**Product**
A 5-inch FPV freestyle quadcopter: a small four-rotor craft flown through video goggles, sold built and tuned.

**Who needs it**
- Specialist drone shops, which sell it to pilots who fly flips, dives and gaps outdoors.
- Their customers crash often. They want a good picture and repairs in the field.

**Volume and cost**
- 3,000 a year.
- Build cost under €320, video set included, battery excluded.

**Must carry and fit**
- Battery: six lithium cells, 22.2 V, up to 290 g, XT60 plug (60 A lasting), 20 mm straps.
- Action camera: up to 160 g, on the standard three-finger hinge with M5 screw.
- Flight camera: 20 mm wide, M2 side threads 16 mm apart.
- Video unit: 33.5 mm square, 13 mm high, M2 threads on a 25.5 mm square.
- Small radio receiver with its antenna.

**Targets**
- Thrust: 14 N from each rotor at full throttle.
- Mass: under 450 g without battery and action camera.
- Footprint: fits a case 340 x 300 mm with propellers turning freely.
- View: no propeller within 50° either side of straight ahead, seen from above.
- Flight camera tilt: level to 35° up, set by hand, and it stays there.
- Handling the same nose-first and tail-first.
- Battery and action camera stay put at 9 g; landings reach 9 g too.
- No arm resonance below 120 Hz, so that the control can be tuned tightly.

**Repair and setup**
- A broken arm is changed without removing the electronics or unsoldering anything.
- Flight settings and recorded video are reached by USB-C with nothing taken off.

**Safety and surroundings**
- Motors stop on radio command and on loss of signal.
- Dry weather, 0 to 40 °C, grass and dust.

The designer's answer:

**What the craft has to lift and survive**

The pieces of the craft come to 464 g; wires, solder and the parts on the boards add some 26 g, so I reckon with 490 g. With a 290 g pack and a 160 g action camera it flies at 940 g, or 9.2 N. Four rotors at 14 N give 56 N, 6.1 times the weight. At 9 g the pack presses with 0.29 x 9 x 9.81 = 26 N and the action camera with 14 N. Each arm carries 14 N at its motor in flight, and a quarter of a 9 g landing, 21 N, at its foot.

**Where the rotors go**

The propellers sweep 128 mm. A square layout on a 230 mm diagonal puts the motors 163 mm apart both ways, but from the lens a propeller then appears about 45° off centre at full tilt, inside the 50° limit. Moving only the front arms outward clears the view and makes the craft unequal front to rear, which spoils backward flying.

I keep the 230 mm diagonal and spread all four arms alike: 144 mm fore and aft, 179 mm across. The propellers now stay at least 57° off centre at every camera tilt. The tips of front and rear propellers pass 16 mm apart, so I spread no further. A 260 mm diagonal would restore the square layout's 34 mm, but at 331 x 291 mm it all but fills the case, and an arm's deflection grows with the cube of its length.

**A frame that gives up one arm at a time**

One routed plate with four arms has the fewest pieces, but one broken arm scraps it. I use separate 5 mm arms, clamped between a 2.5 mm bottom plate and a 2 mm middle plate. Each arm butts on a centre key, has a slot that slides past the board-stack screw, and is held by two M3 screws from below. Its outline is chamfered on both faces, so one shape turned over serves all four corners.

The arm is 12.9 mm wide just outside the plates, 74 mm from the motor. Full thrust gives 14 x 74 / 53 mm³ = 20 MPa there. The landing acts about 88 mm out and gives 21 x 88 / 53 = 35 MPa.

Material is the hard choice. Aluminium has 1.7 times the density of carbon laminate and would add some 80 g to a craft that is already too heavy. Phenolic laminate is cheap and would save about 15 g. At about 130 MPa it would carry thrust six times over and the landing nearly four times, but it is soft: 3 x 8,000 x 132 / 74³ = 7.8 N/mm, which with about 45 g at the tip gives roughly 65 Hz, little more than half of what the brief asks. So arms, key and plates are carbon laminate, dear as it is. Cut with half its fibres along the arm, it gives 3 x 55,000 x 132 / 74³ = 54 N/mm and about 170 Hz, with four times the strength. Even a 9 g landing on one foot, 83 x 88 / 53 = 138 MPa, leaves it more than three times over. Carbon conducts, so the middle plate's front edge stands 3 mm off the capacitor's bare legs. The battery leads pass the edge of the top plate's window with 0.8 mm to spare, and if both rubbed through there they would short the pack. That edge is sanded round before building, and the pilot has to look at the leads after a crash. With no fuse that isn't enough: both leads need a tough sleeve there, which isn't in the model yet.

**Motor and propeller**

Each propeller sits directly on its motor; a gear stage would add mass and a part to break. The motor has a 22 x 7 mm stator and turns 1,960 rpm per volt, so an ampere gives 4.9 mN m: 0.12 N m at 25 A lasting, 0.19 N m at 40 A peak. At 30,000 rpm the peak is 597 W at the shaft. Ideal power for 14 N through this disc is about 294 W, so the propeller must be about 49% efficient.

I buy the wound stator and the magnet ring, and make the base, bell cap and shaft. Base and cap are turned and milled from 7075-T6; the shaft is hardened 420 stainless, ground where it runs in two 4 x 9 x 4 bearings. An O-ring under the lower bearing preloads the pair with about 10 N. Full thrust also passes through that ring and, at 14 N, exceeds the preload, so the rotor lifts slightly off the upper bearing.

The propellers are moulded polycarbonate, in two hands. An M5 lock nut presses each hub onto 24 teeth on the bell cap.

**The electronics bay**

A 22 mm bay between middle and top plate holds the speed controller and, above it, the flight controller, on silicone grommets. The stack screws end 1.5 mm below the top plate, so the bay can hardly be lower. The video unit sits behind, with the receiver in a tray 3 mm above its lid.

The plug limits the craft to 60 A lasting, of which one motor may take 25 A. Hover takes about 9 A; full throttle on all four motors can draw 160 A, which is for seconds only. I estimate 8 W of loss in the speed controller at 60 A; it has no heat sink and relies on the air of flight. A 1000 µF capacitor steadies the supply. There is no fuse or switch: the plug isolates the craft.

Three wires run along each arm under a polycarbonate cover and are soldered to the board's edge from above. The battery leads rise through a window in the top plate behind the action camera mount. Every flight-controller lead has its own plug size.

**Nose, sides and tail**

The flight camera hangs between two milled 7075-T6 cheeks, which also carry the action camera's screws. The lens rim swings furthest forward at 35° tilt, to 98.5 mm ahead of the craft's middle. Cheeks ending at 98 mm would leave it 0.5 mm exposed to a flat wall, so their noses reach 99.3 mm. Near level tilt they may show at the lower sides of the picture, which has to be tried with the camera before their shape is settled. Silicone dampers, squeezed 0.2 mm against the camera, hold the tilt; their slots allow 0 to 40°.

Feet, chin guard, action camera mount, rear spacer, tray, tail fork and antenna holder are TPU, which bends in a crash. That is ten pieces a craft, 30,000 a year, so I mould them and give their walls draft. The side panels are moulded polycarbonate. They clip onto the standoffs, hook into the bottom plate and take one screw each. The right one has a USB-C window; the video unit's socket on the left stays open. A notch in each panel leaves a 3 mm slit for the rear battery strap.

**Building and mending it**

Press the nuts into the middle plate, close the plates over the key with the stack screws half a turn slack, then slide in and screw the arms. Standoffs, rear spacer, video unit, motors and feet follow, then boards, tail parts and the nose, which is built aside. The top plate goes on with the tray beneath it, then mount, pad and panels, and the propellers last.

To change an arm, peel off its wire cover, take out four motor screws and two arm screws, slacken the stack screw and pull. A front arm needs that side's panel off first. The motor stays on its wires.

**Check against the brief**

- Thrust of 14 N: to be tested on a stand.
- Mass under 450 g: missed, about 490 g. The steel screws weigh 41 g, and titanium would save about 18 g of that; where the other 22 g can go has to be worked out. The model has none of these savings yet.
- Case 340 x 300 mm: met, 308 x 272 mm over the propeller circles.
- View of 50°: met, 57° at the worst tilt.
- Tilt to 35°: range met, 40°. Holding under vibration is to be tested.
- Same handling both ways: the rotors are symmetrical; to be tested in flight.
- Pack and action camera at 9 g, and landings: to be tested.
- Arm resonance above 120 Hz: not shown yet. The sum above, about 170 Hz, takes the root as rigid; a clamp that gives as much as the arm itself brings it down to 120 Hz. How much the clamp between the plates gives is to be tested; if too much, the plates must be thicker.
- Arm change: met; six screws come out (seven at a front arm, with its panel's) and one is slackened, while boards and solder joints stay.
- USB-C access: met, through a 13.2 x 6.8 mm window on the right and below the panel's edge on the left.
- Stop on command and signal loss: the flight controller can cut all four throttle lines; to be tested.
- Battery, cameras, video unit and receiver fit: met by the XT60 plug, the strap notch (20 mm at its floor, wider above), the mount's three fingers with their M5 hole, the 22 mm between the cheeks less 1 mm of damper a side, the 25.5 mm screw square, the 19 mm tray for the 18 mm receiver and the tail fork.
- 0 to 40 °C, grass and dust: to be tested; the motors are open.
- Cost under €320: not shown, as it is not costed; every piece has to be priced, video set included. One arm shape and bought stators serve it; carbon laminate takes some of it back.

Other weak spots: the speed controller must not run at load on a bench without a fan, since still air carries off only about 4 W. A pilot testing a repair may do it all the same, and an overheated board can burn, so the speed controller's program reads the board's temperature and reduces motor current from 100 °C on, until the loss is down to what still air carries off. A test in still air has to prove this before release. The O-ring must be harder or squeezed further, to preload the bearings with more than 14 N; its give at full thrust needs a test. The cheeks keep a flat wall off the lens rim in a square hit. With the craft's nose some 12 to 30° down, the camera at full tilt and no action camera fitted, the rim still touches first, by up to 1 mm, so the cheeks have to reach further forward between nose and brow. A branch can also reach it between the cheeks.

design.py (build123d, millimetres) builds the pieces and their assembly, and ends with product, the parts list, where each made piece names the folder of its shop programs. Its other words: bodies: what moves as one, the first standing still; joins: how the copies of a body hold; joints: a tree, each at 0 in the pose drawn; holds_by: the pair that keeps a setting, or hand, or load; cables: drawn only; order: each copy with the way it comes from, and how far; show: about six seconds of the product at work; in_place: wound, tied or threaded where it sits; yearly: how many are made in a year; spec: the ratings, loads, sizes and flows of such a product; drives: what moves each axis; tools: tool points with their payload; balances: it walks, flies, swims or balances. Part 1 of 2:

FILE: design.py
"""5-inch FPV freestyle quadcopter. The nose points to -x, the left side is -y, the feet stand on z = 0."""
import math
from functools import cache

from build123d import *


# ---------------------------------------------------------------- levels and hole patterns
DIAGONAL, MOTOR_X = 230, 72
REACH = DIAGONAL / 2
MOTOR_Y = math.sqrt(REACH**2 - MOTOR_X**2)
ARM_ANGLE = math.degrees(math.atan2(MOTOR_Y, MOTOR_X))
BOTTOM_T, ARM_T, MID_T, TOP_T, PAD_T, BAY = 2.5, 5, 2, 2, 2, 22
BOTTOM_Z = 7.5
ARM_Z = BOTTOM_Z + BOTTOM_T
MID_Z = ARM_Z + ARM_T
DECK_Z = MID_Z + MID_T
TOP_Z = DECK_Z + BAY
PAD_Z = TOP_Z + TOP_T
M2_CLEAR, M3_CLEAR, NUT_HOLE = 2.2, 3.2, 4.2
PRESS_NUT_D, KNURL_L, KNURL_TEETH, KNURL_BITE = 5.6, 1.5, 18, 0.04  # the teeth are 4.6 across and broach their own grooves, drawn just biting
CORNER_R, NOOK_R = 0.8, 1.3  # outside corners, and inside corners as the router leaves them
EDGE_CHAMFER = 0.5  # on the arms, which it leads in between the plates, and where the straps cross the top plate
DRAFT, SHUT_OFF = 1, 5  # on moulded walls, and where one half of a mould shuts on the other
QUARTERS = [(-1, -1), (1, -1), (1, 1), (-1, 1)]  # front left, rear left, rear right, front right
STACK, VIDEO_PITCH, MOTOR_PITCH = 30.5, 25.5, 16  # the standard squares: boards M3, video unit M2, motor M3
ARM_BOLT, POST, TAIL_POST = (18.5, 25.7), (30.3, 18), (84, 9.75)
VIDEO_X = 57
CHEEK_SCREW_Y, MOUNT_SCREW_X, CHIN_SCREW_X, LEG_SCREW_X = 13.5, (-78, -60), -92, -62.5


def four(x, y, about=0):
    return [(about + i * x, j * y) for i, j in QUARTERS]


def pair(x, y):
    return [(x, -y), (x, y)]


def polar(r, angle):
    return r * math.cos(math.radians(angle)), r * math.sin(math.radians(angle))


def on_arm(along, across=0):
    """A place on the rear right arm: along its axis, and across it toward the tail."""
    (a, b), (c, d) = polar(along, ARM_ANGLE), polar(across, ARM_ANGLE - 90)
    return a + c, b + d


def whole(half):
    """An outline from its right half."""
    return [*half, *((x, -y) for x, y in reversed(half) if y)]


def other_side(points):
    return [(x, -y) for x, y in points]


ARM_BOLTS, POSTS, TAIL_POSTS = four(*ARM_BOLT), four(*POST), pair(*TAIL_POST)
STACK_HOLES, VIDEO_HOLES = four(STACK / 2, STACK / 2), four(VIDEO_PITCH / 2, VIDEO_PITCH / 2, VIDEO_X)
MOUNT_HOLES = [p for x in MOUNT_SCREW_X for p in pair(x, CHEEK_SCREW_Y)]
CHIN_HOLES, LEG_HOLES = pair(CHIN_SCREW_X, CHEEK_SCREW_Y), pair(LEG_SCREW_X, CHEEK_SCREW_Y)
MOTOR_HOLES = [polar(MOTOR_PITCH / math.sqrt(2), ARM_ANGLE + a) for a in (-45, 45, 135, 225)]  # the first two hold the foot

# ---------------------------------------------------------------- carbon plates
WAIST = [(5.5, 19.7), (15.5, 30), (18.5, 30.6)]  # the edge that arms, bottom and middle plate share
LOBE = [*WAIST, (23.5, 28.5), (35.5, 21.5)]
REAR_BAY = [(38, 19.3), (46, 19.3), (49, 16), (66, 16), (70.5, 19.3), (76, 19.3), (77, 15)]
SPACER_OUTLINE = whole([(38, 0), (38, 15), (41.5, 19.3), *REAR_BAY[1:], (77, 0)])  # its front corners let the rear arms slide out
NOSE_EDGE, VENT_Y = 16.4, (6.5, 11.5)
CENTRE = [*((-x, y) for x, y in reversed(LOBE)), *LOBE]
BOTTOM_OUTLINE = whole([(-95.5, 0), (-95.5, 4), (-94, 7), (-96.5, 11), (-95, 17.5), (-86, 18.3), (-82, NOSE_EDGE), (-35.5, NOSE_EDGE), *CENTRE, *REAR_BAY,
                        (86.5, 14.5), (89, 11.5), (89, 6), (85, 3), (85, 0)])
CAMERA_WINDOW = whole([(-88, 0), (-88, 10.6), (-70, 10.6), (-70, 0)])
REAR_VENT = whole([(48, 0), (48, 5), (52, 9), (62, 9), (66, 5), (66, 0)])
NOSE_VENT = [(-57, VENT_Y[0]), (-57, VENT_Y[1]), (-42, VENT_Y[1]), (-39, VENT_Y[0])]  # takes the panel's hooks and the capacitor's tie
BOTTOM_WINDOWS = [CAMERA_WINDOW, REAR_VENT, NOSE_VENT, other_side(NOSE_VENT)]
MID_NOTCH = [(-26, 0), (-26, 4), (-35.5, 13)]  # carbon conducts: the front edge stands clear of the capacitor's bare legs
MID_OUTLINE = whole([*MID_NOTCH, *CENTRE, *REAR_BAY, (77, 0)])
MID_WINDOWS = [REAR_VENT, [(-9, 0), (0, 9), (9, 0), (0, -9)]]
SPARE_HOLES = four(10, 10, VIDEO_X), four(STACK / 2, STACK / 2, VIDEO_X)  # for other video units: M2 on 20, M3 on 30.5
TOP_NOSE = [(-79.5, 0), (-79.5, 6.5), (-83.6, 10.7), (-80.6, 17.3), (-66.7, 18), (-65.3, 17.1), (-56.2, 17.1)]
TOP_OUTLINE = whole([*TOP_NOSE, (-46, 16.8), (-38, 18.3), (-34, 21.6), (-26.5, 21.6), (-19.5, 15), (19.5, 15), (26.5, 21.6), (33.5, 21.6), (38, 16.4),
                     (70, 14.8), (89, 14.3), (93, 5.8), (82.7, 3.8), (82.7, 0)])
LEAD_WINDOW = whole([(-55.5, 0), (-53, 4.2), (-47, 6), (-35, 6), (-31, 0)])
TOP_SLOTS = [[(-22.5, 3), (-20, 7.9), (20, 7.9), (22.5, 3)], [(33.3, 3.2), (36.8, 10.2), (72, 9.4), (76.7, 3.2)]]
TOP_WINDOWS = [LEAD_WINDOW, *TOP_SLOTS, *map(other_side, TOP_SLOTS)]
TOP_DIMPLE, DIMPLE_DEPTH = [(-50.5, 8.2), (-48, 12.5), (-39.5, 13.8), (-35.5, 9)], 0.6
SINK_D = 5.4
ARM_SIDES = (-5.2, 7.7)  # the arm's edges beside the line to the motor
ARM_PAD = [(-14.4, -8.8), (-14.8, -0.5), (-11.5, 4.3), (-8.3, 6.6), (-2.8, 14.7), (16.7, 12.9), (16.7, 4.4), (10, -7.6), (6, -8.3), (3.6, -14.4), (-1, -14.8)]
KEY_X, KEY_Y, KEY_NECK, KEY_TOP, KEY_PLAY = 12, 8, 5.5, 12, 0.2  # the roots butt on a key
ARM_OUTLINE = [(KEY_NECK, KEY_Y), *WAIST, on_arm(39, ARM_SIDES[0]), *((MOTOR_X + x, MOTOR_Y + y) for x, y in ARM_PAD), on_arm(98.5, ARM_SIDES[1]),
               on_arm(41.5, ARM_SIDES[1]), LOBE[-1], (35.5, 13), (22, KEY_PLAY / 2), (KEY_X, KEY_PLAY / 2)]
ARM_RELIEF_D, ARM_SLOT = 7, 3.3
PAD_OUTLINE = whole([(-30.2, 0), (-35.8, 11.5), (-33, 14.2), (-26.8, 14.8), (-25, 18), (-21.5, 18.6), (-18.5, 15), (18.5, 15), (22, 18.8), (25, 18.7), (27, 14.9),
                     (32.5, 14.9), (35.5, 17.8), (38, 16.2), (73, 14.8), (81.5, 4), (79.8, 2), (79.8, 0)])
PAD_SLOTS = [[(-30, 11.2), (-24, 11.6), (-20.7, 7.9), (20.7, 7.9), (24.3, 11.6), (30, 11.4), (25.6, 3), (-25.6, 3)], TOP_SLOTS[1]]
PAD_WINDOWS = [*PAD_SLOTS, *map(other_side, PAD_SLOTS)]
PAD_CORNER_R = 0.5

# ---------------------------------------------------------------- motor 2207, heights from the arm's top
BASE_T, BASE_CORE_D, LUG_D = 3, 15, 5.6
TUBE_D, TUBE_TOP, TUBE_STEP_D, LAND_D = 11, 14.5, 12.4, 7.6
BEARING_BORE, BEARING_D, BEARING_W, INNER_RING_D = 4, 9, 4, 5.6  # 684ZZ
BALL_D, BALL_PITCH_R, RACE_PLAY = 1.2, (BEARING_BORE + BEARING_D) / 4, 0.02  # the balls are drawn as one ring
SEAT_BORE, BEARING_EDGE = BEARING_D - 0.008, 0.15  # M7: only the outer rings are pressed
BEARING_Z = (2.5, TUBE_TOP - BEARING_W)
STATOR_D, STATOR_H, STATOR_Z, TEETH, POLES, AIR_GAP = 22, 7, 6.5, 12, 14, 0.2
YOKE_D, TOOTH_W, TIP_T, TIP_W, COIL_W, COIL_HEAD = 13.6, 1.9, 0.8, 4.3, 3.5, 1.3
BELL_D, RING_BORE, RING_Z, RING_TOP = 27.9, 25.8, 5.1, 15.4
SPIGOT_Z, SPIGOT_BORE, CAP_UNDER, RIM_TOP, SEAT_Z, SEAT_D = 13.6, 24, 15.4, 16.4, 18, 12
SPIGOT_PRESS, LEAD_IN = 0.05, 0.3  # the tight spigot centres the flux ring
GRIP_TEETH, GRIP_DEPTH, GRIP_FROM = 24, 0.4, 3.3  # V-grooves leave teeth on the seat that bite into the propeller's hub
PUTTY_ARC, PUTTY_T, PUTTY_H = 20, 0.6, 1  # each bell is spun and balanced to G6.3: where the putty goes, and how much, differs from bell to bell
SPOKES, SPOKE_W, WINDOW_R = 6, 2, (6.6, 11.9)
SHAFT_D, SHAFT_TOP, SHAFT_THREAD, SHAFT_PRESS, JOURNAL_FIT, GLUE_GAP = 5, 32, 9, 0.03, -0.008, 0.04  # the ground journal slides through the bearings by hand
FLANGE_D, FLANGE_Z = 7.5, TUBE_TOP + 0.2  # the nut clamps propeller and bell against this flange
SHAFT_HOLLOW, SHAFT_SCREW, SHAFT_TAP = (2.5, 10), 2.5, 6
O_RING_CORD, O_RING_SQUEEZE, WASHER_D, WASHER_T = 1, 0.2, 6, 0.6  # the screw seats on the shaft's end, and the O-ring preloads the bearings with about 10 N
SHAFT_END = BEARING_Z[0] - O_RING_CORD + O_RING_SQUEEZE
HUB_D, HUB_H, HUB_BORE = 13.6, 6.7, 5.02
HUB_POCKET_R, HUB_POCKET_W, HUB_POCKET_ARC, HUB_FLOOR = 4.6, 1.4, 24, 2.2  # between the blades, under the nut's flange
# radius, leading edge (ahead, height), trailing edge (ahead, height), thickness, trailing edge's thickness; heights from the hub's underside; the root flares into the hub
BLADE = [(3.5, 4.8, 4.0, -4.6, 2.2, 4.6, 2.4), (6.5, 5.0, 4.8, -4.5, 1.7, 3.4, 1.1), (10, 5.7, 5.8, -4.9, 1.3, 2.5, 0.7), (17, 7.1, 6.7, -5.7, 0.9, 2.0, 0.5),
         (26, 7.5, 7.0, -5.8, 1.1, 1.8, 0.5), (36, 7.1, 6.9, -5.4, 1.7, 1.6, 0.5), (46, 6.2, 6.2, -4.7, 2.3, 1.5, 0.5), (54, 4.6, 5.4, -4.2, 2.7, 1.4, 0.5),
         (59, 2.6, 4.8, -4.1, 2.9, 1.25, 0.5), (62, 0.6, 4.2, -4.1, 3.0, 1.1, 0.5), (64, -1.8, 3.6, -4.1, 3.1, 0.8, 0.5)]
BLADES, CAMBER = 3, 0.05
# share of the chord, share of the thickness: a round nose, and a tail that stays full for the melt and then tapers to a land of 0.5
AEROFOIL = [(0, 0), (0.02, 0.5), (0.1, 0.85), (0.3, 1), (0.6, 0.9), (0.85, 0.62), (0.94, 0.42), (1, 0)]
BLADE_ANGLES = (0, 180, 180, 0)
COVER_FROM, COVER_TO, COVER_ACROSS, COVER_H, COVER_FOOT, COVER_TOP, COVER_WALL = 48, 92.5, 2, 3.6, 8.8, 7, 0.9
SLEEVE_FROM, SLEEVE_TO, SLEEVE_W, SLEEVE_H = 93.5, 102, 9.5, 4.2

# ---------------------------------------------------------------- feet, about the rear right motor
FOOT_OUTLINE = [(-9.8, 7.6), (-3.7, 16.5), (18.4, 14.5), (18.4, 4), (12.4, -6.6), (9, -6.2), (1.6, 1.6)]  # it leaves the shaft's screw free for a key
FOOT_SOLE = [(-5.8, 11.3), (-3.1, 14.9), (15, 10.2), (14.6, 5.6), (10.2, -1.2), (7.5, 0), (2.5, 6)]
FOOT_CREASE, FOOT_LOW, FOOT_TOP, FOOT_STEP_X, FOOT_FLOOR, FOOT_PLAY, HEAD_ROOM = 8.5, 14, 16.3, 2, 2, 0.15, 6
FOOT_CHANNEL, FOOT_POCKET = [(-12, -1), (-12, 1.4), (2.6, 1.4), (3.1, 3.4), (10.2, 3.4), (11.6, -1)], [(3.8, 11.6), (14.5, 10.4), (14.5, 6.2), (7.2, 5.6), (5.6, 3.4), (3.8, 5.8)]

# ---------------------------------------------------------------- nose, as (x, z)
CAMERA_W, CAMERA_PIVOT, CAMERA_TILT, CAMERA_RANGE, CAMERA_SCREWS = 20, (-79.2, 21.8), 20, (0, 40), 16  # DJI O4 Pro: 20 wide, M2 at 16
LENS_D, LENS_FRONT, CAMERA_BACK = 23.3, 15.8, 9.7
CHEEK_IN, CHEEK_T, CHEEK_RELIEF = 11, 5.4, 1.1
CHEEK_OUTLINE = [(-95, ARM_Z), (-99.1, 14.2), (-99.3, 19.3), (-95.7, 21), (-94.3, 25), (-95.7, 27.2), (-90, 38.2), (-85, TOP_Z), (-56, TOP_Z), (-56, 36.3), (-58, 33.8),
                 (-63.3, 33.3), (-66, 29.7), (-66, 22.8), (-61, 21.5), (-58.5, 16), (-58.5, ARM_Z), (-66.5, ARM_Z), (-66.5, 14.5), (-68.7, 18.6), (-86.2, 21.2),
                 (-89.4, 15.6), (-85, ARM_Z)]
CHEEK_WINDOW = [(-85.2, 26.2), (-81.3, 33), (-71.5, 34), (-68, 30), (-68, 23.3)]
CHEEK_RIBS = [[(-95.7, 27), (-93.5, 25.6), (-88.4, 26.2), (-83.4, 32.8), (-70, 34.2), (-67.3, 32.6), (-53, 33.5), (-53, 42), (-82, 42), (-82, 39.6), (-90, 38.2)],
              [(-99.3, 19.3), (-91, 22.3), (-88.6, 21.2), (-89.8, 15.6), (-83, 7), (-93, 7), (-99.1, 14.2)],
              [(-87.6, 24.3), (-85.6, 26.2), (-66, 22.9), (-55, 21), (-55, 7), (-66.5, 7), (-66.5, 14.5), (-68.7, 18.6), (-85.6, 21.1)]]
CHEEK_TAP = 6.5
DAMPER_LOW = [(-85.9, 21), (-89.1, 15.6), (-84.9, 10.2), (-74.5, 10.2), (-71.5, 18.9)]
DAMPER_FLANGE = [(-90.5, 15.6), (-86, 10.2), (-73.5, 10.2), (-67, 22), (-67, 30.5), (-71, 35), (-82, 34)]
DAMPER_PAD, DAMPER_SQUEEZE, DAMPER_SLOT = 2.9, 0.8, 2.1  # the screw heads sink into the pads
FLANGE_SQUEEZE = 0.2  # the cheeks pinch the flanges against the camera's sides
CHIN_OUTLINE = whole([(-99.5, 0), (-99.5, 3.8), (-96.8, 7), (-99, 11), (-96.6, 18.8), (-85.5, 19.5), (-82, 16), (-82, 0)])
CHIN_T, CHIN_LIP, CHIN_LIP_H = 2.5, whole([(-98.5, 0), (-98.5, 2.5), (-95.7, 4), (-95.7, 0)]), 2.3
MOUNT_OUTLINE = whole([*TOP_NOSE, (-54, 11.2), (-54, 9.2), (-56.5, 4), (-56.5, 0)])
MOUNT_T, PLINTH, PLINTH_H, PLINTH_TAPER = 3.3, (-67.6, 21, 20), 3, 22
PRONG_T, PRONG_GAP, PRONG_BORE, PRONG_R, PRONG_EYE = 3, 3.2, 5.2, 6.9, (-69.3, 12.8)  # action camera fingers, M5
NUT_PRONG_T, NUT_AF, NUT_FLOOR = 3.9, 7.6, 1.4  # the soft pocket grips an ISO 4032 M5 nut, 8 across flats, by half its height
FINGER_ROOM = 7.8  # the camera's own fingers end in R7.5

# ---------------------------------------------------------------- side panel, as (x, out from the middle, z)
PANEL_WALL, PANEL_FLANK = 1.5, 1.05
STRAP_NOTCH = [(39.5, 36.5), (59.5, 36.5)]  # leaves a slit of 3 beside the top plate for the rear battery strap, 20 wide
PANEL_OUTLINE = [(-65, 19), (-53, 36.5), (-48, 38), (-46.5, 41), (-24, 41), (-20.5, 41.8), (-15.5, 38.8), (15.5, 38.8), (21, 41.8), (25, 41), (36, 41.8), *STRAP_NOTCH,
                 (62.5, 40), (66, 41.5), (71.5, 41.5), (73.5, 39.5), (73.5, 37), (51.5, 25.5), (51, 22.5), (48.5, 15.5), (36.5, 15.5), (36.5, 17.5), (33, 17.5), (30, 20.6),
                 (14.5, 20.6), (12.5, 17.2), (-12.5, 17.2), (-14.5, 20.6), (-29.5, 20.6), (-31, 17.5), (-36.5, 17.3), (-37.5, 12.5), (-40.5, 8), (-65, 7.5), (-67, 9.5), (-66.5, 11.5),
                 (-69.5, 14.5), (-67.5, 18)]
PANEL_CRESTS = {
    "gills": [(-72, 18.1, 5), (-72, 18.1, 43), (-40, 18.1, 43), (-40, 18.1, 5)],
    "ramp": [(-46, 17.9, 37), (-46, 17.9, 14), (-32.5, 22.3, 37), (-32.5, 22.3, 14), (-20, 22.9, 37), (-20, 22.9, 14)],
    "side": [(-21, 23.2, 36.3), (16, 23.2, 36.8), (34, 23.2, 30), (34, 23.2, 14), (-21, 23.2, 14)],
    "brow": [(-15, 23.9, 35.8), (15, 23.9, 36.8), (-13, 23.9, 33.5)],
    "belly": [(-22, 24.3, 21.5), (32, 24.6, 27), (33, 25, 20.5), (12.5, 26.2, 18.6), (-12, 26.2, 17.8)],
    "front shoulder": [(-45.5, 20.4, 41.5), (-43, 21, 37.2), (-35, 23.5, 41.5), (-25, 23.6, 41.5), (-25, 23.7, 33.5)],
    "blade": [(-26, 24.4, 38.5), (-17, 24.4, 36), (-7, 25, 25.3), (-19, 24.7, 32.5)],
    "rear shoulder": [(19.3, 24.7, 34), (25.5, 23.9, 41.5), (35, 23.7, 41.5), (33.5, 24.4, 30), (23, 24.7, 28.5)],
    "hip": [(35, 23.4, 36), (42.5, 21.6, 34.8), (49.5, 20.9, 28.5), (50.5, 20.8, 22.5), (48.5, 21.2, 15), (36, 23.3, 15)],
    "boom": [(43, 21.2, 34.6), (56.5, 19.8, 34.8), (66.5, 18.5, 40.3), (73.5, 17.6, 40), (73.5, 17.6, 36.5), (51, 20.4, 25)],
    "boom rib": [(49.5, 21.4, 28.2), (61.5, 19.9, 34.2), (50, 21.4, 27.4)],
    "gill 1": [(-51, 19.6, 36), (-43, 21.2, 37), (-50.5, 19.6, 36.8)],
    "gill 2": [(-54, 20.4, 30.5), (-38.5, 22.6, 30.4), (-25, 23.4, 31.3), (-38.5, 22.6, 31.4)],
    "gill 3": [(-58.5, 20.6, 24), (-38.5, 22.9, 24.2), (-24, 23.5, 27.5), (-38.5, 22.9, 25.2)],
    "gill 4": [(-63, 21, 17.5), (-59, 21.6, 16.5), (-38.5, 23.1, 18.2), (-27.5, 23.6, 21), (-38.5, 23.1, 19.2)],
    "skirt": [(-63.5, 19.6, 11), (-41, 20.6, 11.5), (-41, 20.6, 7), (-63.5, 19.6, 7)]}
PANEL_VENTS = [[(-45.2, 33), (-45, 34.8), (-43, 34.8), (-43.4, 33)], [(-49, 26.5), (-48.2, 28.2), (-45.8, 28.2), (-46.6, 26.5)], [(-55, 19.9), (-54, 21.6), (-51.2, 21.6), (-52.8, 19.9)],
               [(-25.3, 32), (-23.2, 32), (-19.5, 28.5), (-20.5, 24), (-23, 23.5), (-22.4, 28)], [(33.6, 28), (35, 27.6), (39.5, 18), (35.3, 21)]]
USB_WINDOW = [(-6.6, 30.5), (-6.6, 35.3), (-5.6, 36.3), (5.6, 36.3), (6.6, 35.3), (6.6, 30.5), (5.6, 29.5), (-5.6, 29.5)]  # right panel, for a USB-C plug
PANEL_SCREW, PANEL_SEAT, PANEL_BOSS_D = (65.5, 35.7), 18.2, 5.6
CLIP_H, CLIP_W, CLIP_PLAY, CLIP_BARB, CLIP_TIP = 2.4, 7, 0.05, 0.3, 2.7  # two open clips snap onto the standoffs from the side
CLIP_Z = TOP_Z - CLIP_H - 0.1
HOOK_X, HOOK_T, HOOK_H, HOOK_TIP, HOOK_BARB, HOOK_PLAY = (-54.6, -45), 1.4, 1.4, 8.6, 0.6, 0.15  # two fingers ride over the bottom plate's edge and catch in its vent

# ---------------------------------------------------------------- tail
POST_D, POST_TAP, POST_PLAY = 5, 8, 0.1
TRAY_X, TRAY_W, TRAY_H, TRAY_POCKET, TRAY_FLOOR = (61, 73.5), 30.4, 6, 19, 1.2  # hangs under the top plate, behind the rear strap; air passes between it and the video unit
TRAY_Z, TRAY_PEGS, PEG_D = TOP_Z - TRAY_H, pair(70, 12.2), 2.4  # soft pegs, tight in the top plate
FORK_TOP, FORK_LOW = 25.5, 8.5
FORK_SLEEVE = [(79.5, 7.5), (79.5, 12), (81.8, 14.3), (86.2, 14.3), (88.5, 12), (88.5, 7.5), (86.2, 5.2), (81.8, 5.2)]
FORK_PRONG = [(85, 14.2), (105.5, 14.2), (109, 11.6), (119, 11.6), (119, 8.6), (108, 8.6), (104.5, 11.2), (85, 11.2)]
FORK_SIDE = [(84, ARM_Z), (84, 17.5), (95.5, 17), (97, 15.5), (99, 17), (105.5, 16.5), (108, 15), (116.5, 13.6), (118.9, ARM_Z + 0.8), (118.9, ARM_Z), (117.5, FORK_LOW), (91, FORK_LOW), (89.5, ARM_Z)]
FORK_BRIDGE = (87, 2.5, 6)
DIPOLE_AT, DIPOLE_D, DIPOLE_BORE, DIPOLE_SPAN, FORK_EYE = (101.7, 13), 3.6, 3.35, 56, (114, 11, 2.2)
EYE_SINK_D, EYE_SINK_Y = 3.8, 10.4  # for the heads of the satellite module's screws
HOLDER_TOP = [(76.5, 7), (76.5, 12), (79, 14.2), (89, 14.2), (93.5, 7), (93.5, 4.6), (80, 4.6)]
HOLDER_FOOT = [(79.8, 7.6), (79.8, 11.8), (81.9, 13.9), (86.2, 13.9), (89, 9), (89, 5.6), (81.9, 5.6)]
HOLDER_SIDE = [(89, FORK_TOP + 1), (88.6, TOP_Z), (93.4, TOP_Z), (93.8, 42), (97.5, 45.3), (103, 44), (115.3, 39.7), (115.25, 38), (114.3, 36.5), (112, 32.6), (100, 31), (90, FORK_TOP + 1)]
HOLDER_PLAN = whole([(86, 0), (86, 7.6), (108, 7.6), (116.5, 5.6), (116.5, 0)])
HOLDER_BORES = [(101.6, 3.6), (110, 6.2)]  # for a whip, and for an SMA socket
HOLDER_WEB, HOLDER_WEB_H = [(88, 6), (88, 11.2), (93, 11.2), (96.5, 8.5), (96.5, 6)], 8.5  # fills the nook before each socket
HOLDER_POCKET, HOLDER_ROOF = whole([(90.5, 0), (90.5, 3.2), (94.5, 3.2), (96.5, 5), (98.4, 5), (98.4, 0)]), 39.5  # cored from below
HOLDER_BEVEL = 1.2
SOCKET_AT, SOCKET_AF, SOCKET_L = (98.6, 10.6, 39.5), 7.6, 9.5
SOCKET_BORE, SOCKET_DEPTH, COAX_HOLE, COAX_DEPTH = 3.1, 8, 2.5, 18  # the soft socket grips the stem by 0.4, and the U.FL plug passes the hole below it
ANTENNA_BACK, ANTENNA_OUT, ANTENNA_L, STEM_D, CAP_D, CAP_L = 25.5, 19, 45, 3.5, 13.7, 15.8
COLLAR_D, CAP_SEAM, CAP_LID = 5.5, 3.5, 1.6

# ---------------------------------------------------------------- electrics
BOARD_T, BOARD_HOLE, GROMMET_D, GROMMET_H, PRESS_NUT_H = 1.6, 4, 5.6, (8, 6.4), 1.5
GROMMET_Z = (DECK_Z + PRESS_NUT_H, DECK_Z + PRESS_NUT_H + GROMMET_H[0])
GROMMET_FOOT = 3.2
ESC_Z, FC_Z = (z + GROMMET_FOOT for z in GROMMET_Z)
ESC_ENDS, ESC_NECK, ESC_SIDE = (-30.5, 28.5), 14, 21
ESC_CORNER = [(18, ESC_SIDE), (20.5, 18.5), (20.5, ESC_NECK)]  # cut back, so that the motor wires climb onto the board
ESC_OUTLINE = whole([(ESC_ENDS[0], 0), (ESC_ENDS[0], ESC_NECK), *((-x, y) for x, y in reversed(ESC_CORNER)), *ESC_CORNER, (ESC_ENDS[1], ESC_NECK), (ESC_ENDS[1], 0)])
FC_SIZE, FC_CORNER_R = 38, 2.5
HARNESS = ["VBAT", "GND", "M1", "M2", "M3", "M4"]  # its wires from left to right, at both boards' sockets
BATTERY_PADS, CAP_PADS, LEAD_D = pair(-26.9, 5.8), pair(-28.4, 1.75), 4.4  # minus, plus; 12 AWG
PHASE_X, PHASE_Y, PHASE_PAD, PHASE_D = (11.5, 7.2, 2.9), 19.2, (3.6, 2.4), 1.7  # open solder pads on the board's edge; 20 AWG
PHASE_PITCH, PHASE_TURN, PHASE_TURN_R = 1.8, (16.8, 12.8), 5.3  # the wires turn round the grommet, over the board
BATTERY_HOLE, CAP_HOLE = 3.6, 1
CAPACITOR_D, CAPACITOR_L, CAPACITOR_X, CAPACITOR_LEG, CAPACITOR_PITCH = 10, 20, -32.5, 0.6, 5
TIE_X, TIE_W, TIE_T = -47.5, 2.5, 1
VIDEO_SIZE, VIDEO_H, VIDEO_NOTCH, VIDEO_JACK = 33.5, 13, (6.5, 1.6, 3), (3, 9.5, 2.2, 1.5)  # notch: long, deep, high; antenna jacks: y, z, diameter, length
RECEIVER = (12, 18, 4)
PLUG_AT, PLUG_W, PLUG_H, PLUG_L, PLUG_PINS, PLUG_CUP, SHROUD_L = (-12.5, 0, 64.6), 15.6, 8, 23, 7.2, 4.5, 9.5  # XT60


# ================================================================ sketches
def rounded(points, outer=CORNER_R, inner=NOOK_R):
    """A polygon whose outside corners have one radius and whose inside corners another."""
    pts = [Vector(p) for p in points]
    if sum(a.cross(b).Z for a, b in zip(pts, pts[1:] + pts[:1])) < 0:
        pts.reverse()
    corners = []
    for before, at, after in zip(pts[-1:] + pts[:-1], pts, pts[1:] + pts[:1]):
        u, v = (at - before).normalized(), (after - at).normalized()
        turn = math.atan2(u.cross(v).Z, u.dot(v))
        if abs(turn) > 1e-6:
            run = (outer if turn > 0 else inner) * math.tan(abs(turn) / 2) * (abs(turn) > 0.1)
            corners.append((at - u * run, u, at + v * run))
    edges = []
    for (start, way, end), (following, _, _) in zip(corners, corners[1:] + corners[:1]):
        if start != end:
            edges.append(Edge.make_tangent_arc(start, way, end))
        edges.append(Edge.make_line(end, following))
    return Face(Wire(edges))


def sharp(points):
    return rounded(points, 0, 0)


def window(points):
    return rounded(points, NOOK_R, CORNER_R)


def drill_through(places, d):
    with Locations(*places):
        Cylinder(d / 2, 200, mode=Mode.SUBTRACT)


def turned(profile):
    """A half section (r, z), ready to revolve about Z."""
    return Plane.XZ * sharp(profile)


def upright(points):
    """A side view (x, z), ready to extrude across."""
    return Plane.XZ * sharp(points)


UP = (Align.CENTER, Align.CENTER, Align.MIN)
DOWN = (Align.CENTER, Align.CENTER, Align.MAX)


# ================================================================ frame
def arm_sketch():
    with BuildSketch() as sketch:
        add(rounded(ARM_OUTLINE))
        way = polar(20, ARM_ANGLE + 180)  # a slot lets the arm slide off the stack screw
        with Locations((STACK / 2, STACK / 2)):
            SlotCenterPoint((way[0] / 2, way[1] / 2), (0, 0), ARM_SLOT, mode=Mode.SUBTRACT)
    return sketch.sketch.faces()[0]


def make_arm():
    with BuildPart() as arm:
        extrude(arm_sketch(), ARM_T, dir=(0, 0, 1))
        chamfer(arm.faces().filter_by(Axis.Z).edges(), EDGE_CHAMFER)
        drill_through([ARM_BOLT, POST, *((MOTOR_X + x, MOTOR_Y + y) for x, y in MOTOR_HOLES)], M3_CLEAR)
        drill_through([(MOTOR_X, MOTOR_Y)], ARM_RELIEF_D)
    return arm.part


def key_sketch():
    tip, neck, shoulder = KEY_X - KEY_PLAY, KEY_NECK - KEY_PLAY, KEY_Y - KEY_PLAY
    return rounded(whole([(-tip, 0), (-neck, shoulder), (-neck, KEY_TOP), (neck, KEY_TOP), (neck, shoulder), (tip, 0)]))


def make_key():
    with BuildPart() as key:
        extrude(key_sketch(), ARM_T)
    return key.part


BOTTOM_HOLES = {M3_CLEAR: [*ARM_BOLTS, *POSTS, *STACK_HOLES, *TAIL_POSTS, *CHIN_HOLES, *LEG_HOLES], M2_CLEAR: VIDEO_HOLES}
MID_HOLES = {NUT_HOLE: [*ARM_BOLTS, *STACK_HOLES], M3_CLEAR: [*POSTS, *SPARE_HOLES[1]], M2_CLEAR: [*VIDEO_HOLES, *SPARE_HOLES[0]]}
TOP_HOLES = {M3_CLEAR: [*MOUNT_HOLES, *POSTS, *TAIL_POSTS], M2_CLEAR: TRAY_PEGS}


def plate(outline, windows, holes, thickness):
    with BuildPart() as routed:
        extrude(rounded(outline), thickness)
        for points in windows:
            extrude(window(points), thickness, mode=Mode.SUBTRACT)
        for d, places in holes.items():
            drill_through(places, d)
    return routed.part


def make_bottom_plate():
    return plate(BOTTOM_OUTLINE, BOTTOM_WINDOWS, BOTTOM_HOLES, BOTTOM_T)


def make_middle_plate():
    return plate(MID_OUTLINE, MID_WINDOWS, MID_HOLES, MID_T)


def make_top_plate():
    blank = plate(TOP_OUTLINE, TOP_WINDOWS, TOP_HOLES, TOP_T)
    with BuildPart() as top:
        add(blank)
        chamfer(top.faces().sort_by(Axis.Z)[-1].outer_wire().edges(), EDGE_CHAMFER)
        with Locations(*((x, y, TOP_T) for x, y in POSTS + TAIL_POSTS)):
            CounterSinkHole(M3_CLEAR / 2, SINK_D / 2, counter_sink_angle=90)
        for points in (TOP_DIMPLE, other_side(TOP_DIMPLE)):
            extrude(Pos(0, 0, TOP_T) * window(points), -DIMPLE_DEPTH, mode=Mode.SUBTRACT)
    return top.part


def make_battery_pad():
    with BuildPart() as pad:
        extrude(rounded(PAD_OUTLINE, PAD_CORNER_R, PAD_CORNER_R), PAD_T)
        for points in PAD_WINDOWS:
            extrude(rounded(points, PAD_CORNER_R, PAD_CORNER_R), PAD_T, mode=Mode.SUBTRACT)
    return pad.part


def standoff(length):
    with BuildPart() as post:
        Cylinder(POST_D / 2, length, align=UP)
        chamfer(post.edges().filter_by(GeomType.CIRCLE), 0.2)
        Cylinder(2.5 / 2, length, align=UP, mode=Mode.SUBTRACT)
        with Locations((0, 0, 0), (0, 0, length - POST_TAP)):
            Cylinder(3 / 2, POST_TAP, align=UP, mode=Mode.SUBTRACT)
    return post.part


def make_standoff():
    return standoff(BAY)


def make_tail_standoff():
    return standoff(TOP_Z - ARM_Z)


def make_rear_spacer():
    """Fills the gap between bottom and middle plate under the video unit."""
    with BuildPart() as spacer:
        extrude(sharp(SPACER_OUTLINE), ARM_T, taper=DRAFT)
        with BuildSketch():
            add(sharp(whole([(41, 0), (41, 9), (47.5, 9), (50.5, 13), (63.5, 13), (66.5, 9), (74, 9), (74, 0)])))
        extrude(amount=ARM_T, taper=-DRAFT, mode=Mode.SUBTRACT)
        drill_through(VIDEO_HOLES, M2_CLEAR + 0.2)
    return spacer.part


def make_foot_a():
    """For the rear right and the front left motor. It wraps the arm's tip and takes the two outer motor screws."""
    with BuildPart() as foot:
        loft([sharp(FOOT_SOLE), Pos(0, 0, FOOT_CREASE) * sharp(FOOT_OUTLINE)], ruled=True)
        extrude(Pos(0, 0, FOOT_CREASE) * sharp(FOOT_OUTLINE), FOOT_TOP - FOOT_CREASE, taper=DRAFT)
        tip = offset(sharp(ARM_PAD), FOOT_PLAY, kind=Kind.INTERSECTION, mode=Mode.PRIVATE)
        extrude(Pos(0, 0, ARM_Z) * tip, FOOT_TOP, taper=-DRAFT, mode=Mode.SUBTRACT)
        with Locations((FOOT_STEP_X - 20, 20, FOOT_LOW)):
            Box(40, 40, FOOT_TOP, align=UP, mode=Mode.SUBTRACT)
        extrude(upright(FOOT_CHANNEL), 30, both=True, mode=Mode.SUBTRACT)
        with Locations(*MOTOR_HOLES[:2]):
            Cone(HEAD_ROOM / 2 + 0.1, HEAD_ROOM / 2, ARM_Z - FOOT_FLOOR, align=UP, mode=Mode.SUBTRACT)
        drill_through(MOTOR_HOLES[:2], M3_CLEAR)
        extrude(Pos(0, 0, ARM_Z) * sharp(FOOT_POCKET), -5, taper=3, mode=Mode.SUBTRACT)
    return foot.part


def mirrored(piece, plane=Plane.XZ):
    with BuildPart() as other_hand:
        add(mirror(piece, plane, mode=Mode.PRIVATE))
    return other_hand.part


def make_foot_b():
    return mirrored(make_foot_a())


def cover_section():
    foot, top = COVER_FOOT / 2, COVER_TOP / 2
    half = [(foot - COVER_WALL, 0), (foot, 0), (foot, COVER_H / 2), (top, COVER_H)]
    inside = [(top - COVER_WALL / 2, COVER_H - COVER_WALL), (foot - COVER_WALL, COVER_H / 2 - COVER_WALL / 4)]
    return [*half, *((-y, z) for y, z in reversed(half)), *((-y, z) for y, z in reversed(inside)), *inside]


def make_wire_cover():
    with BuildPart() as cover:
        extrude(Plane.YZ * sharp(cover_section()), COVER_TO - COVER_FROM)
    return cover.part


# ================================================================ motor and propeller
def base_sketch():
    with BuildSketch() as sketch:
        Circle(BASE_CORE_D / 2)
        for angle in (45, 135):
            SlotCenterToCenter(MOTOR_PITCH * math.sqrt(2), LUG_D, rotation=angle)
        fillet(sketch.vertices().filter_by(lambda v: abs(math.hypot(v.X, v.Y) - BASE_CORE_D / 2) < 0.01 and v.X * v.Y * v.X * v.Y > 1), 2.2)
    return sketch.sketch.faces()[0]


def make_motor_base():
    low, high = BEARING_Z[0] + BEARING_W, BEARING_Z[1]
    tube = (TUBE_D - GLUE_GAP) / 2
    with BuildPart() as base:
        extrude(base_sketch(), BASE_T, dir=(0, 0, 1))
        revolve(turned([(0, BASE_T), (TUBE_STEP_D / 2, BASE_T), (TUBE_STEP_D / 2, STATOR_Z), (tube, STATOR_Z), (tube, TUBE_TOP - 0.3), (tube - 0.3, TUBE_TOP), (0, TUBE_TOP)]))
        seat = SEAT_BORE / 2
        revolve(turned([(0, 0), (seat + 0.3, 0), (seat, 0.3), (seat, low), (LAND_D / 2, low), (LAND_D / 2, high), (seat, high), (seat, TUBE_TOP - 0.2), (seat + 0.2, TUBE_TOP), (0, TUBE_TOP)]),
                mode=Mode.SUBTRACT)
        drill_through(four(MOTOR_PITCH / 2, MOTOR_PITCH / 2), 3)
    return base.part


def make_stator_core():
    with BuildPart() as core:
        with BuildSketch():
            Circle(STATOR_D / 2)
            Circle(STATOR_D / 2 - TIP_T, mode=Mode.SUBTRACT)
            with PolarLocations(STATOR_D / 2, TEETH, start_angle=180 / TEETH):
                Rectangle(4, math.pi * STATOR_D / TEETH - TIP_W, mode=Mode.SUBTRACT)
            with PolarLocations((STATOR_D + YOKE_D - 2 * TIP_T) / 4, TEETH):
                Rectangle((STATOR_D - YOKE_D) / 2, TOOTH_W)
            Circle(YOKE_D / 2)
            Circle(TUBE_D / 2, mode=Mode.SUBTRACT)
        extrude(amount=STATOR_H)
    return core.part


def make_winding():
    """Twelve coils, and the ring of wire that links them to the three leads."""
    inner, outer = YOKE_D / 2 + 0.1, STATOR_D / 2 - TIP_T - 0.2
    with BuildPart() as coil:
        with BuildSketch(Plane.YZ.offset(inner)):
            with Locations((0, STATOR_H / 2)):
                RectangleRounded(COIL_W, STATOR_H + 2 * COIL_HEAD, COIL_HEAD)
                Rectangle(TOOTH_W, STATOR_H, mode=Mode.SUBTRACT)
        extrude(amount=outer - inner)
    with BuildPart() as winding:
        with PolarLocations(0, TEETH):
            add(coil.part)
        revolve(turned([(inner + 0.5, -2), (inner + 2.3, -2), (inner + 2.3, -1), (inner + 0.5, -1)]))
    return winding.part


def make_magnet_ring():
    """The steel flux ring with its fourteen arc magnets."""
    with BuildPart() as ring:
        revolve(turned([(RING_BORE / 2, RING_Z), (BELL_D / 2 - 0.3, RING_Z), (BELL_D / 2, RING_Z + 0.3), (BELL_D / 2, RING_TOP), (RING_BORE / 2 + LEAD_IN, RING_TOP),
                        (RING_BORE / 2, RING_TOP - LEAD_IN)]))
        with BuildSketch(Plane.XY.offset(STATOR_Z)):
            Circle(RING_BORE / 2 + 0.1)
            Circle(STATOR_D / 2 + AIR_GAP, mode=Mode.SUBTRACT)
            with PolarLocations(RING_BORE / 2, POLES):
                Rectangle(6, 1, mode=Mode.SUBTRACT)
        extrude(amount=STATOR_H)
    return ring.part


def make_putty():
    r = RING_BORE / 2
    with BuildPart() as putty:
        revolve(turned([(r - PUTTY_T, STATOR_Z - PUTTY_H / 2), (r, STATOR_Z - PUTTY_H), (r, STATOR_Z), (r - PUTTY_T, STATOR_Z)]), revolution_arc=PUTTY_ARC)
    return putty.part


def bell_window():
    inner, outer = WINDOW_R
    with BuildSketch() as sketch:
        Circle(outer)
        Circle(inner, mode=Mode.SUBTRACT)
        with PolarLocations(outer / 2, SPOKES, start_angle=180 / SPOKES):
            Rectangle(outer + 1, SPOKE_W, mode=Mode.SUBTRACT)
        fillet(sketch.vertices(), NOOK_R)
    return sketch.sketch.faces().sort_by(Axis.X)[-1]


def make_bell_cap():
    spigot = (RING_BORE + SPIGOT_PRESS) / 2
    opening = bell_window()
    with BuildPart() as groove:
        extrude(Plane.YZ.offset(GRIP_FROM) * sharp([(0, -GRIP_DEPTH), (GRIP_DEPTH, 0), (-GRIP_DEPTH, 0)]), SEAT_D / 2 - GRIP_FROM, dir=(1, 0, 0))
        with Locations((GRIP_FROM, 0), (SEAT_D / 2, 0)):
            Cone(0, GRIP_DEPTH, GRIP_DEPTH, align=DOWN)
    with BuildPart() as cap:
        revolve(turned([(SHAFT_D / 2, CAP_UNDER), (SPIGOT_BORE / 2, CAP_UNDER), (SPIGOT_BORE / 2, SPIGOT_Z), (spigot, SPIGOT_Z), (spigot, RING_TOP), (BELL_D / 2, RING_TOP),
                        (BELL_D / 2, RIM_TOP - 0.4), (BELL_D / 2 - 0.4, RIM_TOP), (WINDOW_R[1] + 0.3, RIM_TOP), (SEAT_D / 2, SEAT_Z), (SHAFT_D / 2, SEAT_Z)]))
        for k in range(SPOKES):
            extrude(Rot(0, 0, k * 360 / SPOKES) * opening, 2 * SEAT_Z, dir=(0, 0, 1), mode=Mode.SUBTRACT)
        with Locations((0, 0, SEAT_Z)), PolarLocations(0, GRIP_TEETH):
            add(groove.part, mode=Mode.SUBTRACT)
    return cap.part


def make_shaft():
    journal, seat, r = (BEARING_BORE + JOURNAL_FIT) / 2, (SHAFT_D + SHAFT_PRESS) / 2, SHAFT_D / 2
    with BuildPart() as shaft:
        revolve(turned([(0, SHAFT_END), (journal - LEAD_IN, SHAFT_END), (journal, SHAFT_END + LEAD_IN), (journal, TUBE_TOP), (INNER_RING_D / 2, TUBE_TOP), (INNER_RING_D / 2, FLANGE_Z),
                        (FLANGE_D / 2, FLANGE_Z), (FLANGE_D / 2, CAP_UNDER), (seat, CAP_UNDER), (seat, SEAT_Z - 0.3), (r, SEAT_Z - 0.1), (r, SHAFT_TOP - 0.5), (r - 0.5, SHAFT_TOP),
                        (0, SHAFT_TOP)]))
        fillet(shaft.edges().filter_by_position(Axis.Z, TUBE_TOP, TUBE_TOP).sort_by(SortBy.LENGTH)[0], BEARING_EDGE)
        with Locations((0, 0, SHAFT_TOP)):
            Cylinder(SHAFT_HOLLOW[0] / 2, SHAFT_HOLLOW[1], align=DOWN, mode=Mode.SUBTRACT)
        with Locations((0, 0, SHAFT_END)):
            Cylinder(SHAFT_SCREW / 2, SHAFT_TAP, align=UP, mode=Mode.SUBTRACT)
            Cylinder(2.05 / 2, SHAFT_TAP + 1.5, align=UP, mode=Mode.SUBTRACT)
    return shaft.part


def make_shaft_washer():
    with BuildPart() as washer:
        Cylinder(WASHER_D / 2, WASHER_T, align=UP)
        drill_through([(0, 0)], SHAFT_SCREW + 0.2)
    return washer.part


def make_o_ring():
    with BuildPart() as ring:
        Torus((BEARING_BORE + O_RING_CORD) / 2, O_RING_CORD / 2)
    return ring.part


def make_inner_ring():
    with BuildPart() as inner:
        Cylinder(INNER_RING_D / 2, BEARING_W, align=UP)
        drill_through([(0, 0)], BEARING_BORE)
        chamfer(inner.edges().filter_by(GeomType.CIRCLE).group_by(SortBy.RADIUS)[0], BEARING_EDGE)
        with Locations((0, 0, BEARING_W / 2)):
            Torus(BALL_PITCH_R, BALL_D / 2 + RACE_PLAY, mode=Mode.SUBTRACT)
    return inner.part


def make_outer_ring():
    r, shield = BEARING_D / 2, INNER_RING_D / 2 + 0.05
    with BuildPart() as outer:
        revolve(turned([(shield, 0.3), (r - 0.7, 0.3), (r - 0.7, 0), (r, 0), (r, BEARING_W), (r - 0.7, BEARING_W), (r - 0.7, BEARING_W - 0.3), (shield, BEARING_W - 0.3)]))
        with Locations((0, 0, BEARING_W / 2)):
            Torus(BALL_PITCH_R, BALL_D / 2)
    return outer.part


def camber_point(row, s, rise=0):
    """A point of a blade's section: s runs from the leading edge to the trailing edge; rise is its height over the camber line."""
    r, y0, z0, y1, z1, *_ = row
    return Vector(r, y0 + (y1 - y0) * s, z0 + (z1 - z0) * s + CAMBER * (y0 - y1) * 4 * s * (1 - s) + rise)

def blade_section(row):
    """One curve from the trailing edge over the top, round the nose and back."""
    thickness, edge = row[-2:]
    top, under = ([camber_point(row, s, side * (full * (thickness - 0.3 * edge) + s * edge) / 2) for s, full in AEROFOIL] for side in (1, -1))
    steps = [math.sqrt(s) for s, _ in AEROFOIL]
    curve = Edge.make_spline(top[:0:-1] + under, parameters=[-t for t in steps[:0:-1]] + steps)
    return Wire([curve, Edge.make_line(under[-1], top[-1])])


@cache
def propeller_blank():
    """As moulded: hub and blades, before the bore is cut."""
    blade = Solid.make_loft([blade_section(row) for row in BLADE])
    with BuildSketch(Plane.XY.offset(HUB_H)) as pocket:
        SlotArc(Edge.make_circle(HUB_POCKET_R, start_angle=-HUB_POCKET_ARC / 2, end_angle=HUB_POCKET_ARC / 2), HUB_POCKET_W)
    with BuildPart() as propeller:
        Cone(HUB_D / 2, HUB_D / 2 - 0.12, HUB_H, rotation=(0, 0, 180 / BLADES), align=UP)
        with PolarLocations(0, BLADES):
            add(blade)
        for k in range(BLADES):
            extrude(Rot(0, 0, (k + 0.5) * 360 / BLADES) * pocket.sketch, HUB_H - HUB_FLOOR, dir=(0, 0, -1), taper=DRAFT, mode=Mode.SUBTRACT)
    return propeller.part


@cache
def make_propeller_ccw():
    blank = propeller_blank()
    with BuildPart() as propeller:
        add(blank)
        drill_through([(0, 0)], HUB_BORE)
    return propeller.part


def make_propeller_cw():
    return mirrored(make_propeller_ccw())


def make_lead_sleeve():
    with BuildPart() as sleeve:
        with BuildSketch(Plane.YZ):
            with Locations((0, SLEEVE_H / 2)):
                RectangleRounded(SLEEVE_W, SLEEVE_H, 1.2)
                RectangleRounded(SLEEVE_W - 0.8, SLEEVE_H - 0.8, 0.8, mode=Mode.SUBTRACT)
        extrude(amount=SLEEVE_TO - SLEEVE_FROM)
    return sleeve.part


# ================================================================ nose
CHEEK_HOLE_Z = CHEEK_SCREW_Y - CHEEK_IN


def cheek_sketch():
    return rounded(CHEEK_OUTLINE, 0.4, 1.1)


def cheek_window():
    return rounded(CHEEK_WINDOW, 1.1, 1.1)


@cache
def make_cheek_left():
    """Lies on its inner face. Brow, nose and bar stand out with bevelled edges."""
    web = CHEEK_T - CHEEK_RELIEF
    with BuildPart() as cheek:
        for rib in CHEEK_RIBS:
            extrude(Pos(0, 0, web) * sharp(rib), CHEEK_RELIEF, taper=45)
        with Locations((*CAMERA_PIVOT, 0)):
            Box(80, 80, web, align=UP)
        extrude(cheek_sketch(), CHEEK_T, mode=Mode.INTERSECT)
        extrude(cheek_window(), CHEEK_T, mode=Mode.SUBTRACT)
        with Locations(*(Location((x, TOP_Z, CHEEK_HOLE_Z), (90, 0, 0)) for x in MOUNT_SCREW_X)):
            Cylinder(3 / 2, CHEEK_TAP, align=UP, mode=Mode.SUBTRACT)
        with Locations(*(Location((x, ARM_Z, CHEEK_HOLE_Z), (-90, 0, 0)) for x in (CHIN_SCREW_X, LEG_SCREW_X))):
            Cylinder(3 / 2, CHEEK_TAP, align=UP, mode=Mode.SUBTRACT)
            Cylinder(2.5 / 2, CHEEK_TAP + 1.5, align=UP, mode=Mode.SUBTRACT)
    return cheek.part


def make_cheek_right():
    return mirrored(make_cheek_left(), Plane.XY)


@cache
def make_damper_left():
    """A flange between camera and cheek, and a pad in each of the cheek's windows, with the slots that let the camera tilt."""
    low, high = CAMERA_RANGE
    with BuildPart() as damper:
        extrude(rounded(DAMPER_FLANGE, 1, 1), -(CHEEK_IN - CAMERA_W / 2 + FLANGE_SQUEEZE))
        extrude(cheek_window(), DAMPER_PAD)
        extrude(rounded(DAMPER_LOW, 1.1, 1.1), DAMPER_PAD)
        with BuildSketch():
            for start in (90, 270):
                with BuildLine(mode=Mode.PRIVATE) as path:
                    CenterArc(CAMERA_PIVOT, CAMERA_SCREWS / 2, start - high, high - low)
                SlotArc(path.wire(), DAMPER_SLOT)
        extrude(amount=CHEEK_T, both=True, mode=Mode.SUBTRACT)
    return damper.part


def make_damper_right():
    return mirrored(make_damper_left(), Plane.XY)


def make_camera():
    r, front = LENS_D / 2, -LENS_FRONT
    with BuildPart() as camera:
        revolve(sharp([(-4, 0), (-4, r - 3), (-8, r - 2), (front + 4, r), (front + 0.6, r), (front, r - 0.6), (front, 8.2), (front + 0.6, 7.8), (front + 0.6, 6.6), (front + 2.2, 4.5), (front + 2.2, 0)]),
                Axis.X)
        Box(60, CAMERA_W, 60, mode=Mode.INTERSECT)
        extrude(Plane.XZ * rounded(whole([(-5, 0), (-5, 10.5), (6.5, 10.5), (CAMERA_BACK, 7), (CAMERA_BACK, 0)]), 1, 1), CAMERA_W / 2, both=True)
        with Locations(*(Location((0, j * CAMERA_W / 2, i * CAMERA_SCREWS / 2), (90 * j, 0, 0)) for i, j in QUARTERS)):
            Cylinder(1, 3.5, align=UP, mode=Mode.SUBTRACT)
    return camera.part


def make_lens():
    seat = 2.2 - LENS_FRONT
    with BuildPart() as lens:
        with BuildSketch():
            with BuildLine():
                RadiusArc((seat - 1.6, 0), (seat, 4.4), 7)
                Polyline((seat, 4.4), (seat, 0), (seat - 1.6, 0))
            make_face()
        revolve(axis=Axis.X)
    return lens.part


def make_chin_guard():
    with BuildPart() as chin:
        extrude(sharp(CHIN_OUTLINE), -CHIN_T, taper=3)
        extrude(sharp(CHIN_LIP), CHIN_LIP_H, taper=DRAFT)
        drill_through(CHIN_HOLES, M3_CLEAR)
    return chin.part


def make_action_mount():
    x, z = PRONG_EYE
    root = MOUNT_T + PLINTH_H
    middle, length, width = PLINTH
    with BuildSketch(Plane.XZ) as side:
        with BuildLine():
            arc = CenterArc((x, z), PRONG_R, 32, 146)
            Polyline(arc @ 1, (x - PRONG_R - 0.25, root), (x + 10.6, root), arc @ 0)
        make_face()
    with BuildPart() as mount:
        for k, thick in ((-1, NUT_PRONG_T), (0, PRONG_T), (1, PRONG_T)):
            with BuildSketch(Plane.XY.offset(root)):
                with Locations((x, k * (PRONG_T / 2 + PRONG_GAP + thick / 2))):
                    Rectangle(40, thick)
            extrude(amount=z + PRONG_R, taper=0.6)
        extrude(side.sketch, width, both=True, mode=Mode.INTERSECT)
        with BuildSketch(Plane.XY.offset(MOUNT_T)):
            with Locations((middle, 0)):
                Rectangle(length, width)
        extrude(amount=PLINTH_H, taper=PLINTH_TAPER)
        extrude(sharp(MOUNT_OUTLINE), MOUNT_T, taper=2 * DRAFT)
        with BuildSketch():  # cored from below
            with Locations((middle, 0)):
                Rectangle(length - 6, width - 6)
        extrude(amount=z - FINGER_ROOM - 2.2, taper=PLINTH_TAPER, mode=Mode.SUBTRACT)
        with Locations(*((x, j * (PRONG_T + PRONG_GAP) / 2, z) for j in (-1, 1))):
            Cylinder(FINGER_ROOM, PRONG_GAP - 0.02, rotation=(90, 0, 0), mode=Mode.SUBTRACT)
        drill_through(MOUNT_HOLES, M3_CLEAR)
        add(mount_bore(), mode=Mode.SUBTRACT)
    return mount.part


def mount_bore(reach=20):
    """The hinge screw's hole, and the pocket for its nut in the left prong."""
    with BuildPart() as bore:
        with BuildSketch(Plane.XZ):
            with Locations(PRONG_EYE):
                Circle(PRONG_BORE / 2)
        extrude(amount=reach, both=True)
        with BuildSketch(Plane.XZ.offset(PRONG_T / 2 + PRONG_GAP + NUT_FLOOR)):
            with Locations(PRONG_EYE):
                RegularPolygon(NUT_AF / 2, 6, major_radius=False)
        extrude(amount=reach)
    return bore.part


# ================================================================ side panels
def crest(points):
    """A facet of the left panel, with flanks that fall away from it to the middle."""
    top = [(x, -out, z) for x, out, z in points]
    foot = [(x + i * (out - 8) * PANEL_FLANK, -8, z + j * (out - 8) * PANEL_FLANK) for x, out, z in points for i, j in QUARTERS]
    return ConvexPolyhedron(top + foot, mode=Mode.PRIVATE)


@cache
def panel_form():
    """All that lies behind the left panel's outer face."""
    with BuildPart() as form:
        for points in PANEL_CRESTS.values():
            add(crest(points))
    return form.part


def clip_bores(height=CLIP_H):
    return [Pos(x, y, CLIP_Z) * Cylinder(POST_D / 2 + CLIP_PLAY, height, align=UP, mode=Mode.PRIVATE) for x, y in POSTS[:2]]


def clip_sketch():
    """About its standoff: two sprung jaws with a lead-in, and a seat between them."""
    mouth, jaw = POST_D / 2 - CLIP_BARB, CLIP_W / 2
    half = [(0.5, -2), (0.6, -8), (mouth - 0.1, -8), (mouth, CLIP_TIP - 1.1), (mouth + 0.55, CLIP_TIP), (jaw, CLIP_TIP), (jaw + 0.1, -8), (jaw + 0.1, -9)]
    return sharp([*half, *((-u, v) for u, v in reversed(half))])


def hook_notch(low=0):
    """The room for the strip of bottom plate between its edge and the vent. The barb's back leans, so that a pull lets it go."""
    inner, outer, top = VENT_Y[1] - HOOK_PLAY, NOSE_EDGE + HOOK_PLAY, ARM_Z + 0.05
    with BuildPart() as notch:
        extrude(Plane.YZ.offset(HOOK_X[0] - HOOK_T) * sharp([(-outer, low), (1 - inner, low), (1 - inner, top - 1), (-inner, top), (-outer, top)]),
                HOOK_X[1] - HOOK_X[0] + 2 * HOOK_T, dir=(1, 0, 0))
    return notch.part


def panel_hooks(root=22):
    barb, top = ARM_Z - HOOK_BARB, ARM_Z + HOOK_H
    side = [(-root, BOTTOM_Z + 0.3), (-NOSE_EDGE, BOTTOM_Z + 0.4), (-NOSE_EDGE, barb - 0.1), (-HOOK_TIP - 1.6, barb), (-HOOK_TIP, ARM_Z + 0.4), (-HOOK_TIP, top),
            (-NOSE_EDGE, top + 0.15), (-root, top + 3)]
    with BuildPart() as hooks:
        for x in HOOK_X:
            extrude(sharp([(x - HOOK_T / 2, -root), (x + HOOK_T / 2, -root), (x + HOOK_T / 2 - 0.15, -HOOK_TIP), (x - HOOK_T / 2 + 0.15, -HOOK_TIP)]), TOP_Z)
        extrude(Plane.YZ * sharp(side), 80, both=True, mode=Mode.INTERSECT)
        add(hook_notch(), mode=Mode.SUBTRACT)
    return hooks.part


@cache
def make_panel_left():
    form, hooks, bores = panel_form(), panel_hooks(), clip_bores()
    x, z = PANEL_SCREW
    with BuildPart() as fittings:
        for post in POSTS[:2]:
            extrude(Pos(*post, CLIP_Z) * clip_sketch(), CLIP_H)
        extrude(Plane.YZ * sharp([(-30, CLIP_Z - 0.1), (-10, CLIP_Z + 0.25), (-10, CLIP_Z + CLIP_H - 0.25), (-30, CLIP_Z + CLIP_H + 0.1)]), 50, both=True, mode=Mode.INTERSECT)
        with Locations(Location((x, -TRAY_W / 2, z), (90, 0, 0))):
            Cone(PANEL_BOSS_D / 2, PANEL_BOSS_D / 2 + 0.1, 5, align=UP)
        add(hooks)
        add(Pos(0, PANEL_WALL / 2, 0) * form, mode=Mode.INTERSECT)
    with BuildPart() as panel:
        extrude(upright(PANEL_OUTLINE), 30)
        for vent in PANEL_VENTS:
            extrude(upright(vent), 30, mode=Mode.SUBTRACT)
        add(form, mode=Mode.INTERSECT)
        add(Pos(0, PANEL_WALL, 0) * form, mode=Mode.SUBTRACT)
        add(fittings.part)
        add(bores, mode=Mode.SUBTRACT)
        with Locations(Location((x, -PANEL_SEAT, z), (90, 0, 0))):
            Cylinder(4.6 / 2, 5, align=UP, mode=Mode.SUBTRACT)
            Cylinder(2.4 / 2, 10, mode=Mode.SUBTRACT)
    return panel.part


def panel_with_port():
    with BuildPart() as panel:
        add(make_panel_left())
        extrude(upright(USB_WINDOW), 30, mode=Mode.SUBTRACT)
    return panel.part


def make_panel_right():
    return mirrored(panel_with_port())


# ================================================================ tail
def tray_pilots(reach=0):
    x, z = PANEL_SCREW
    return [Location((x, j * (TRAY_W / 2 + reach), z - TRAY_Z), (90 * j, 0, 0)) * Cylinder(1.7 / 2, 6.2 + reach, align=UP, mode=Mode.PRIVATE) for j in (-1, 1)]


def make_receiver_tray():
    """A channel, open at both ends for the receiver's leads and for air. The mould parts along its leaning walls."""
    front, back = TRAY_X
    with BuildPart() as tray:
        with BuildSketch(Plane.XY.offset(TRAY_H)):
            with Locations(((front + back) / 2, 0)):
                RectangleRounded(back - front, TRAY_W + 0.08, 1.5)
        extrude(amount=-TRAY_H, taper=0.8)
        with BuildSketch(Plane.XY.offset(TRAY_FLOOR)):
            with Locations(((front + back) / 2, 0)):
                Rectangle(back - front + 2, TRAY_POCKET)
        extrude(amount=TRAY_H, taper=-SHUT_OFF, mode=Mode.SUBTRACT)
        with Locations(*((x, y, TRAY_H) for x, y in TRAY_PEGS)):
            Cylinder(PEG_D / 2, TOP_T - 0.2, align=UP)
        chamfer(tray.edges().group_by(Axis.Z)[-1], LEAD_IN)
        add(tray_pilots(1), mode=Mode.SUBTRACT)
    return tray.part
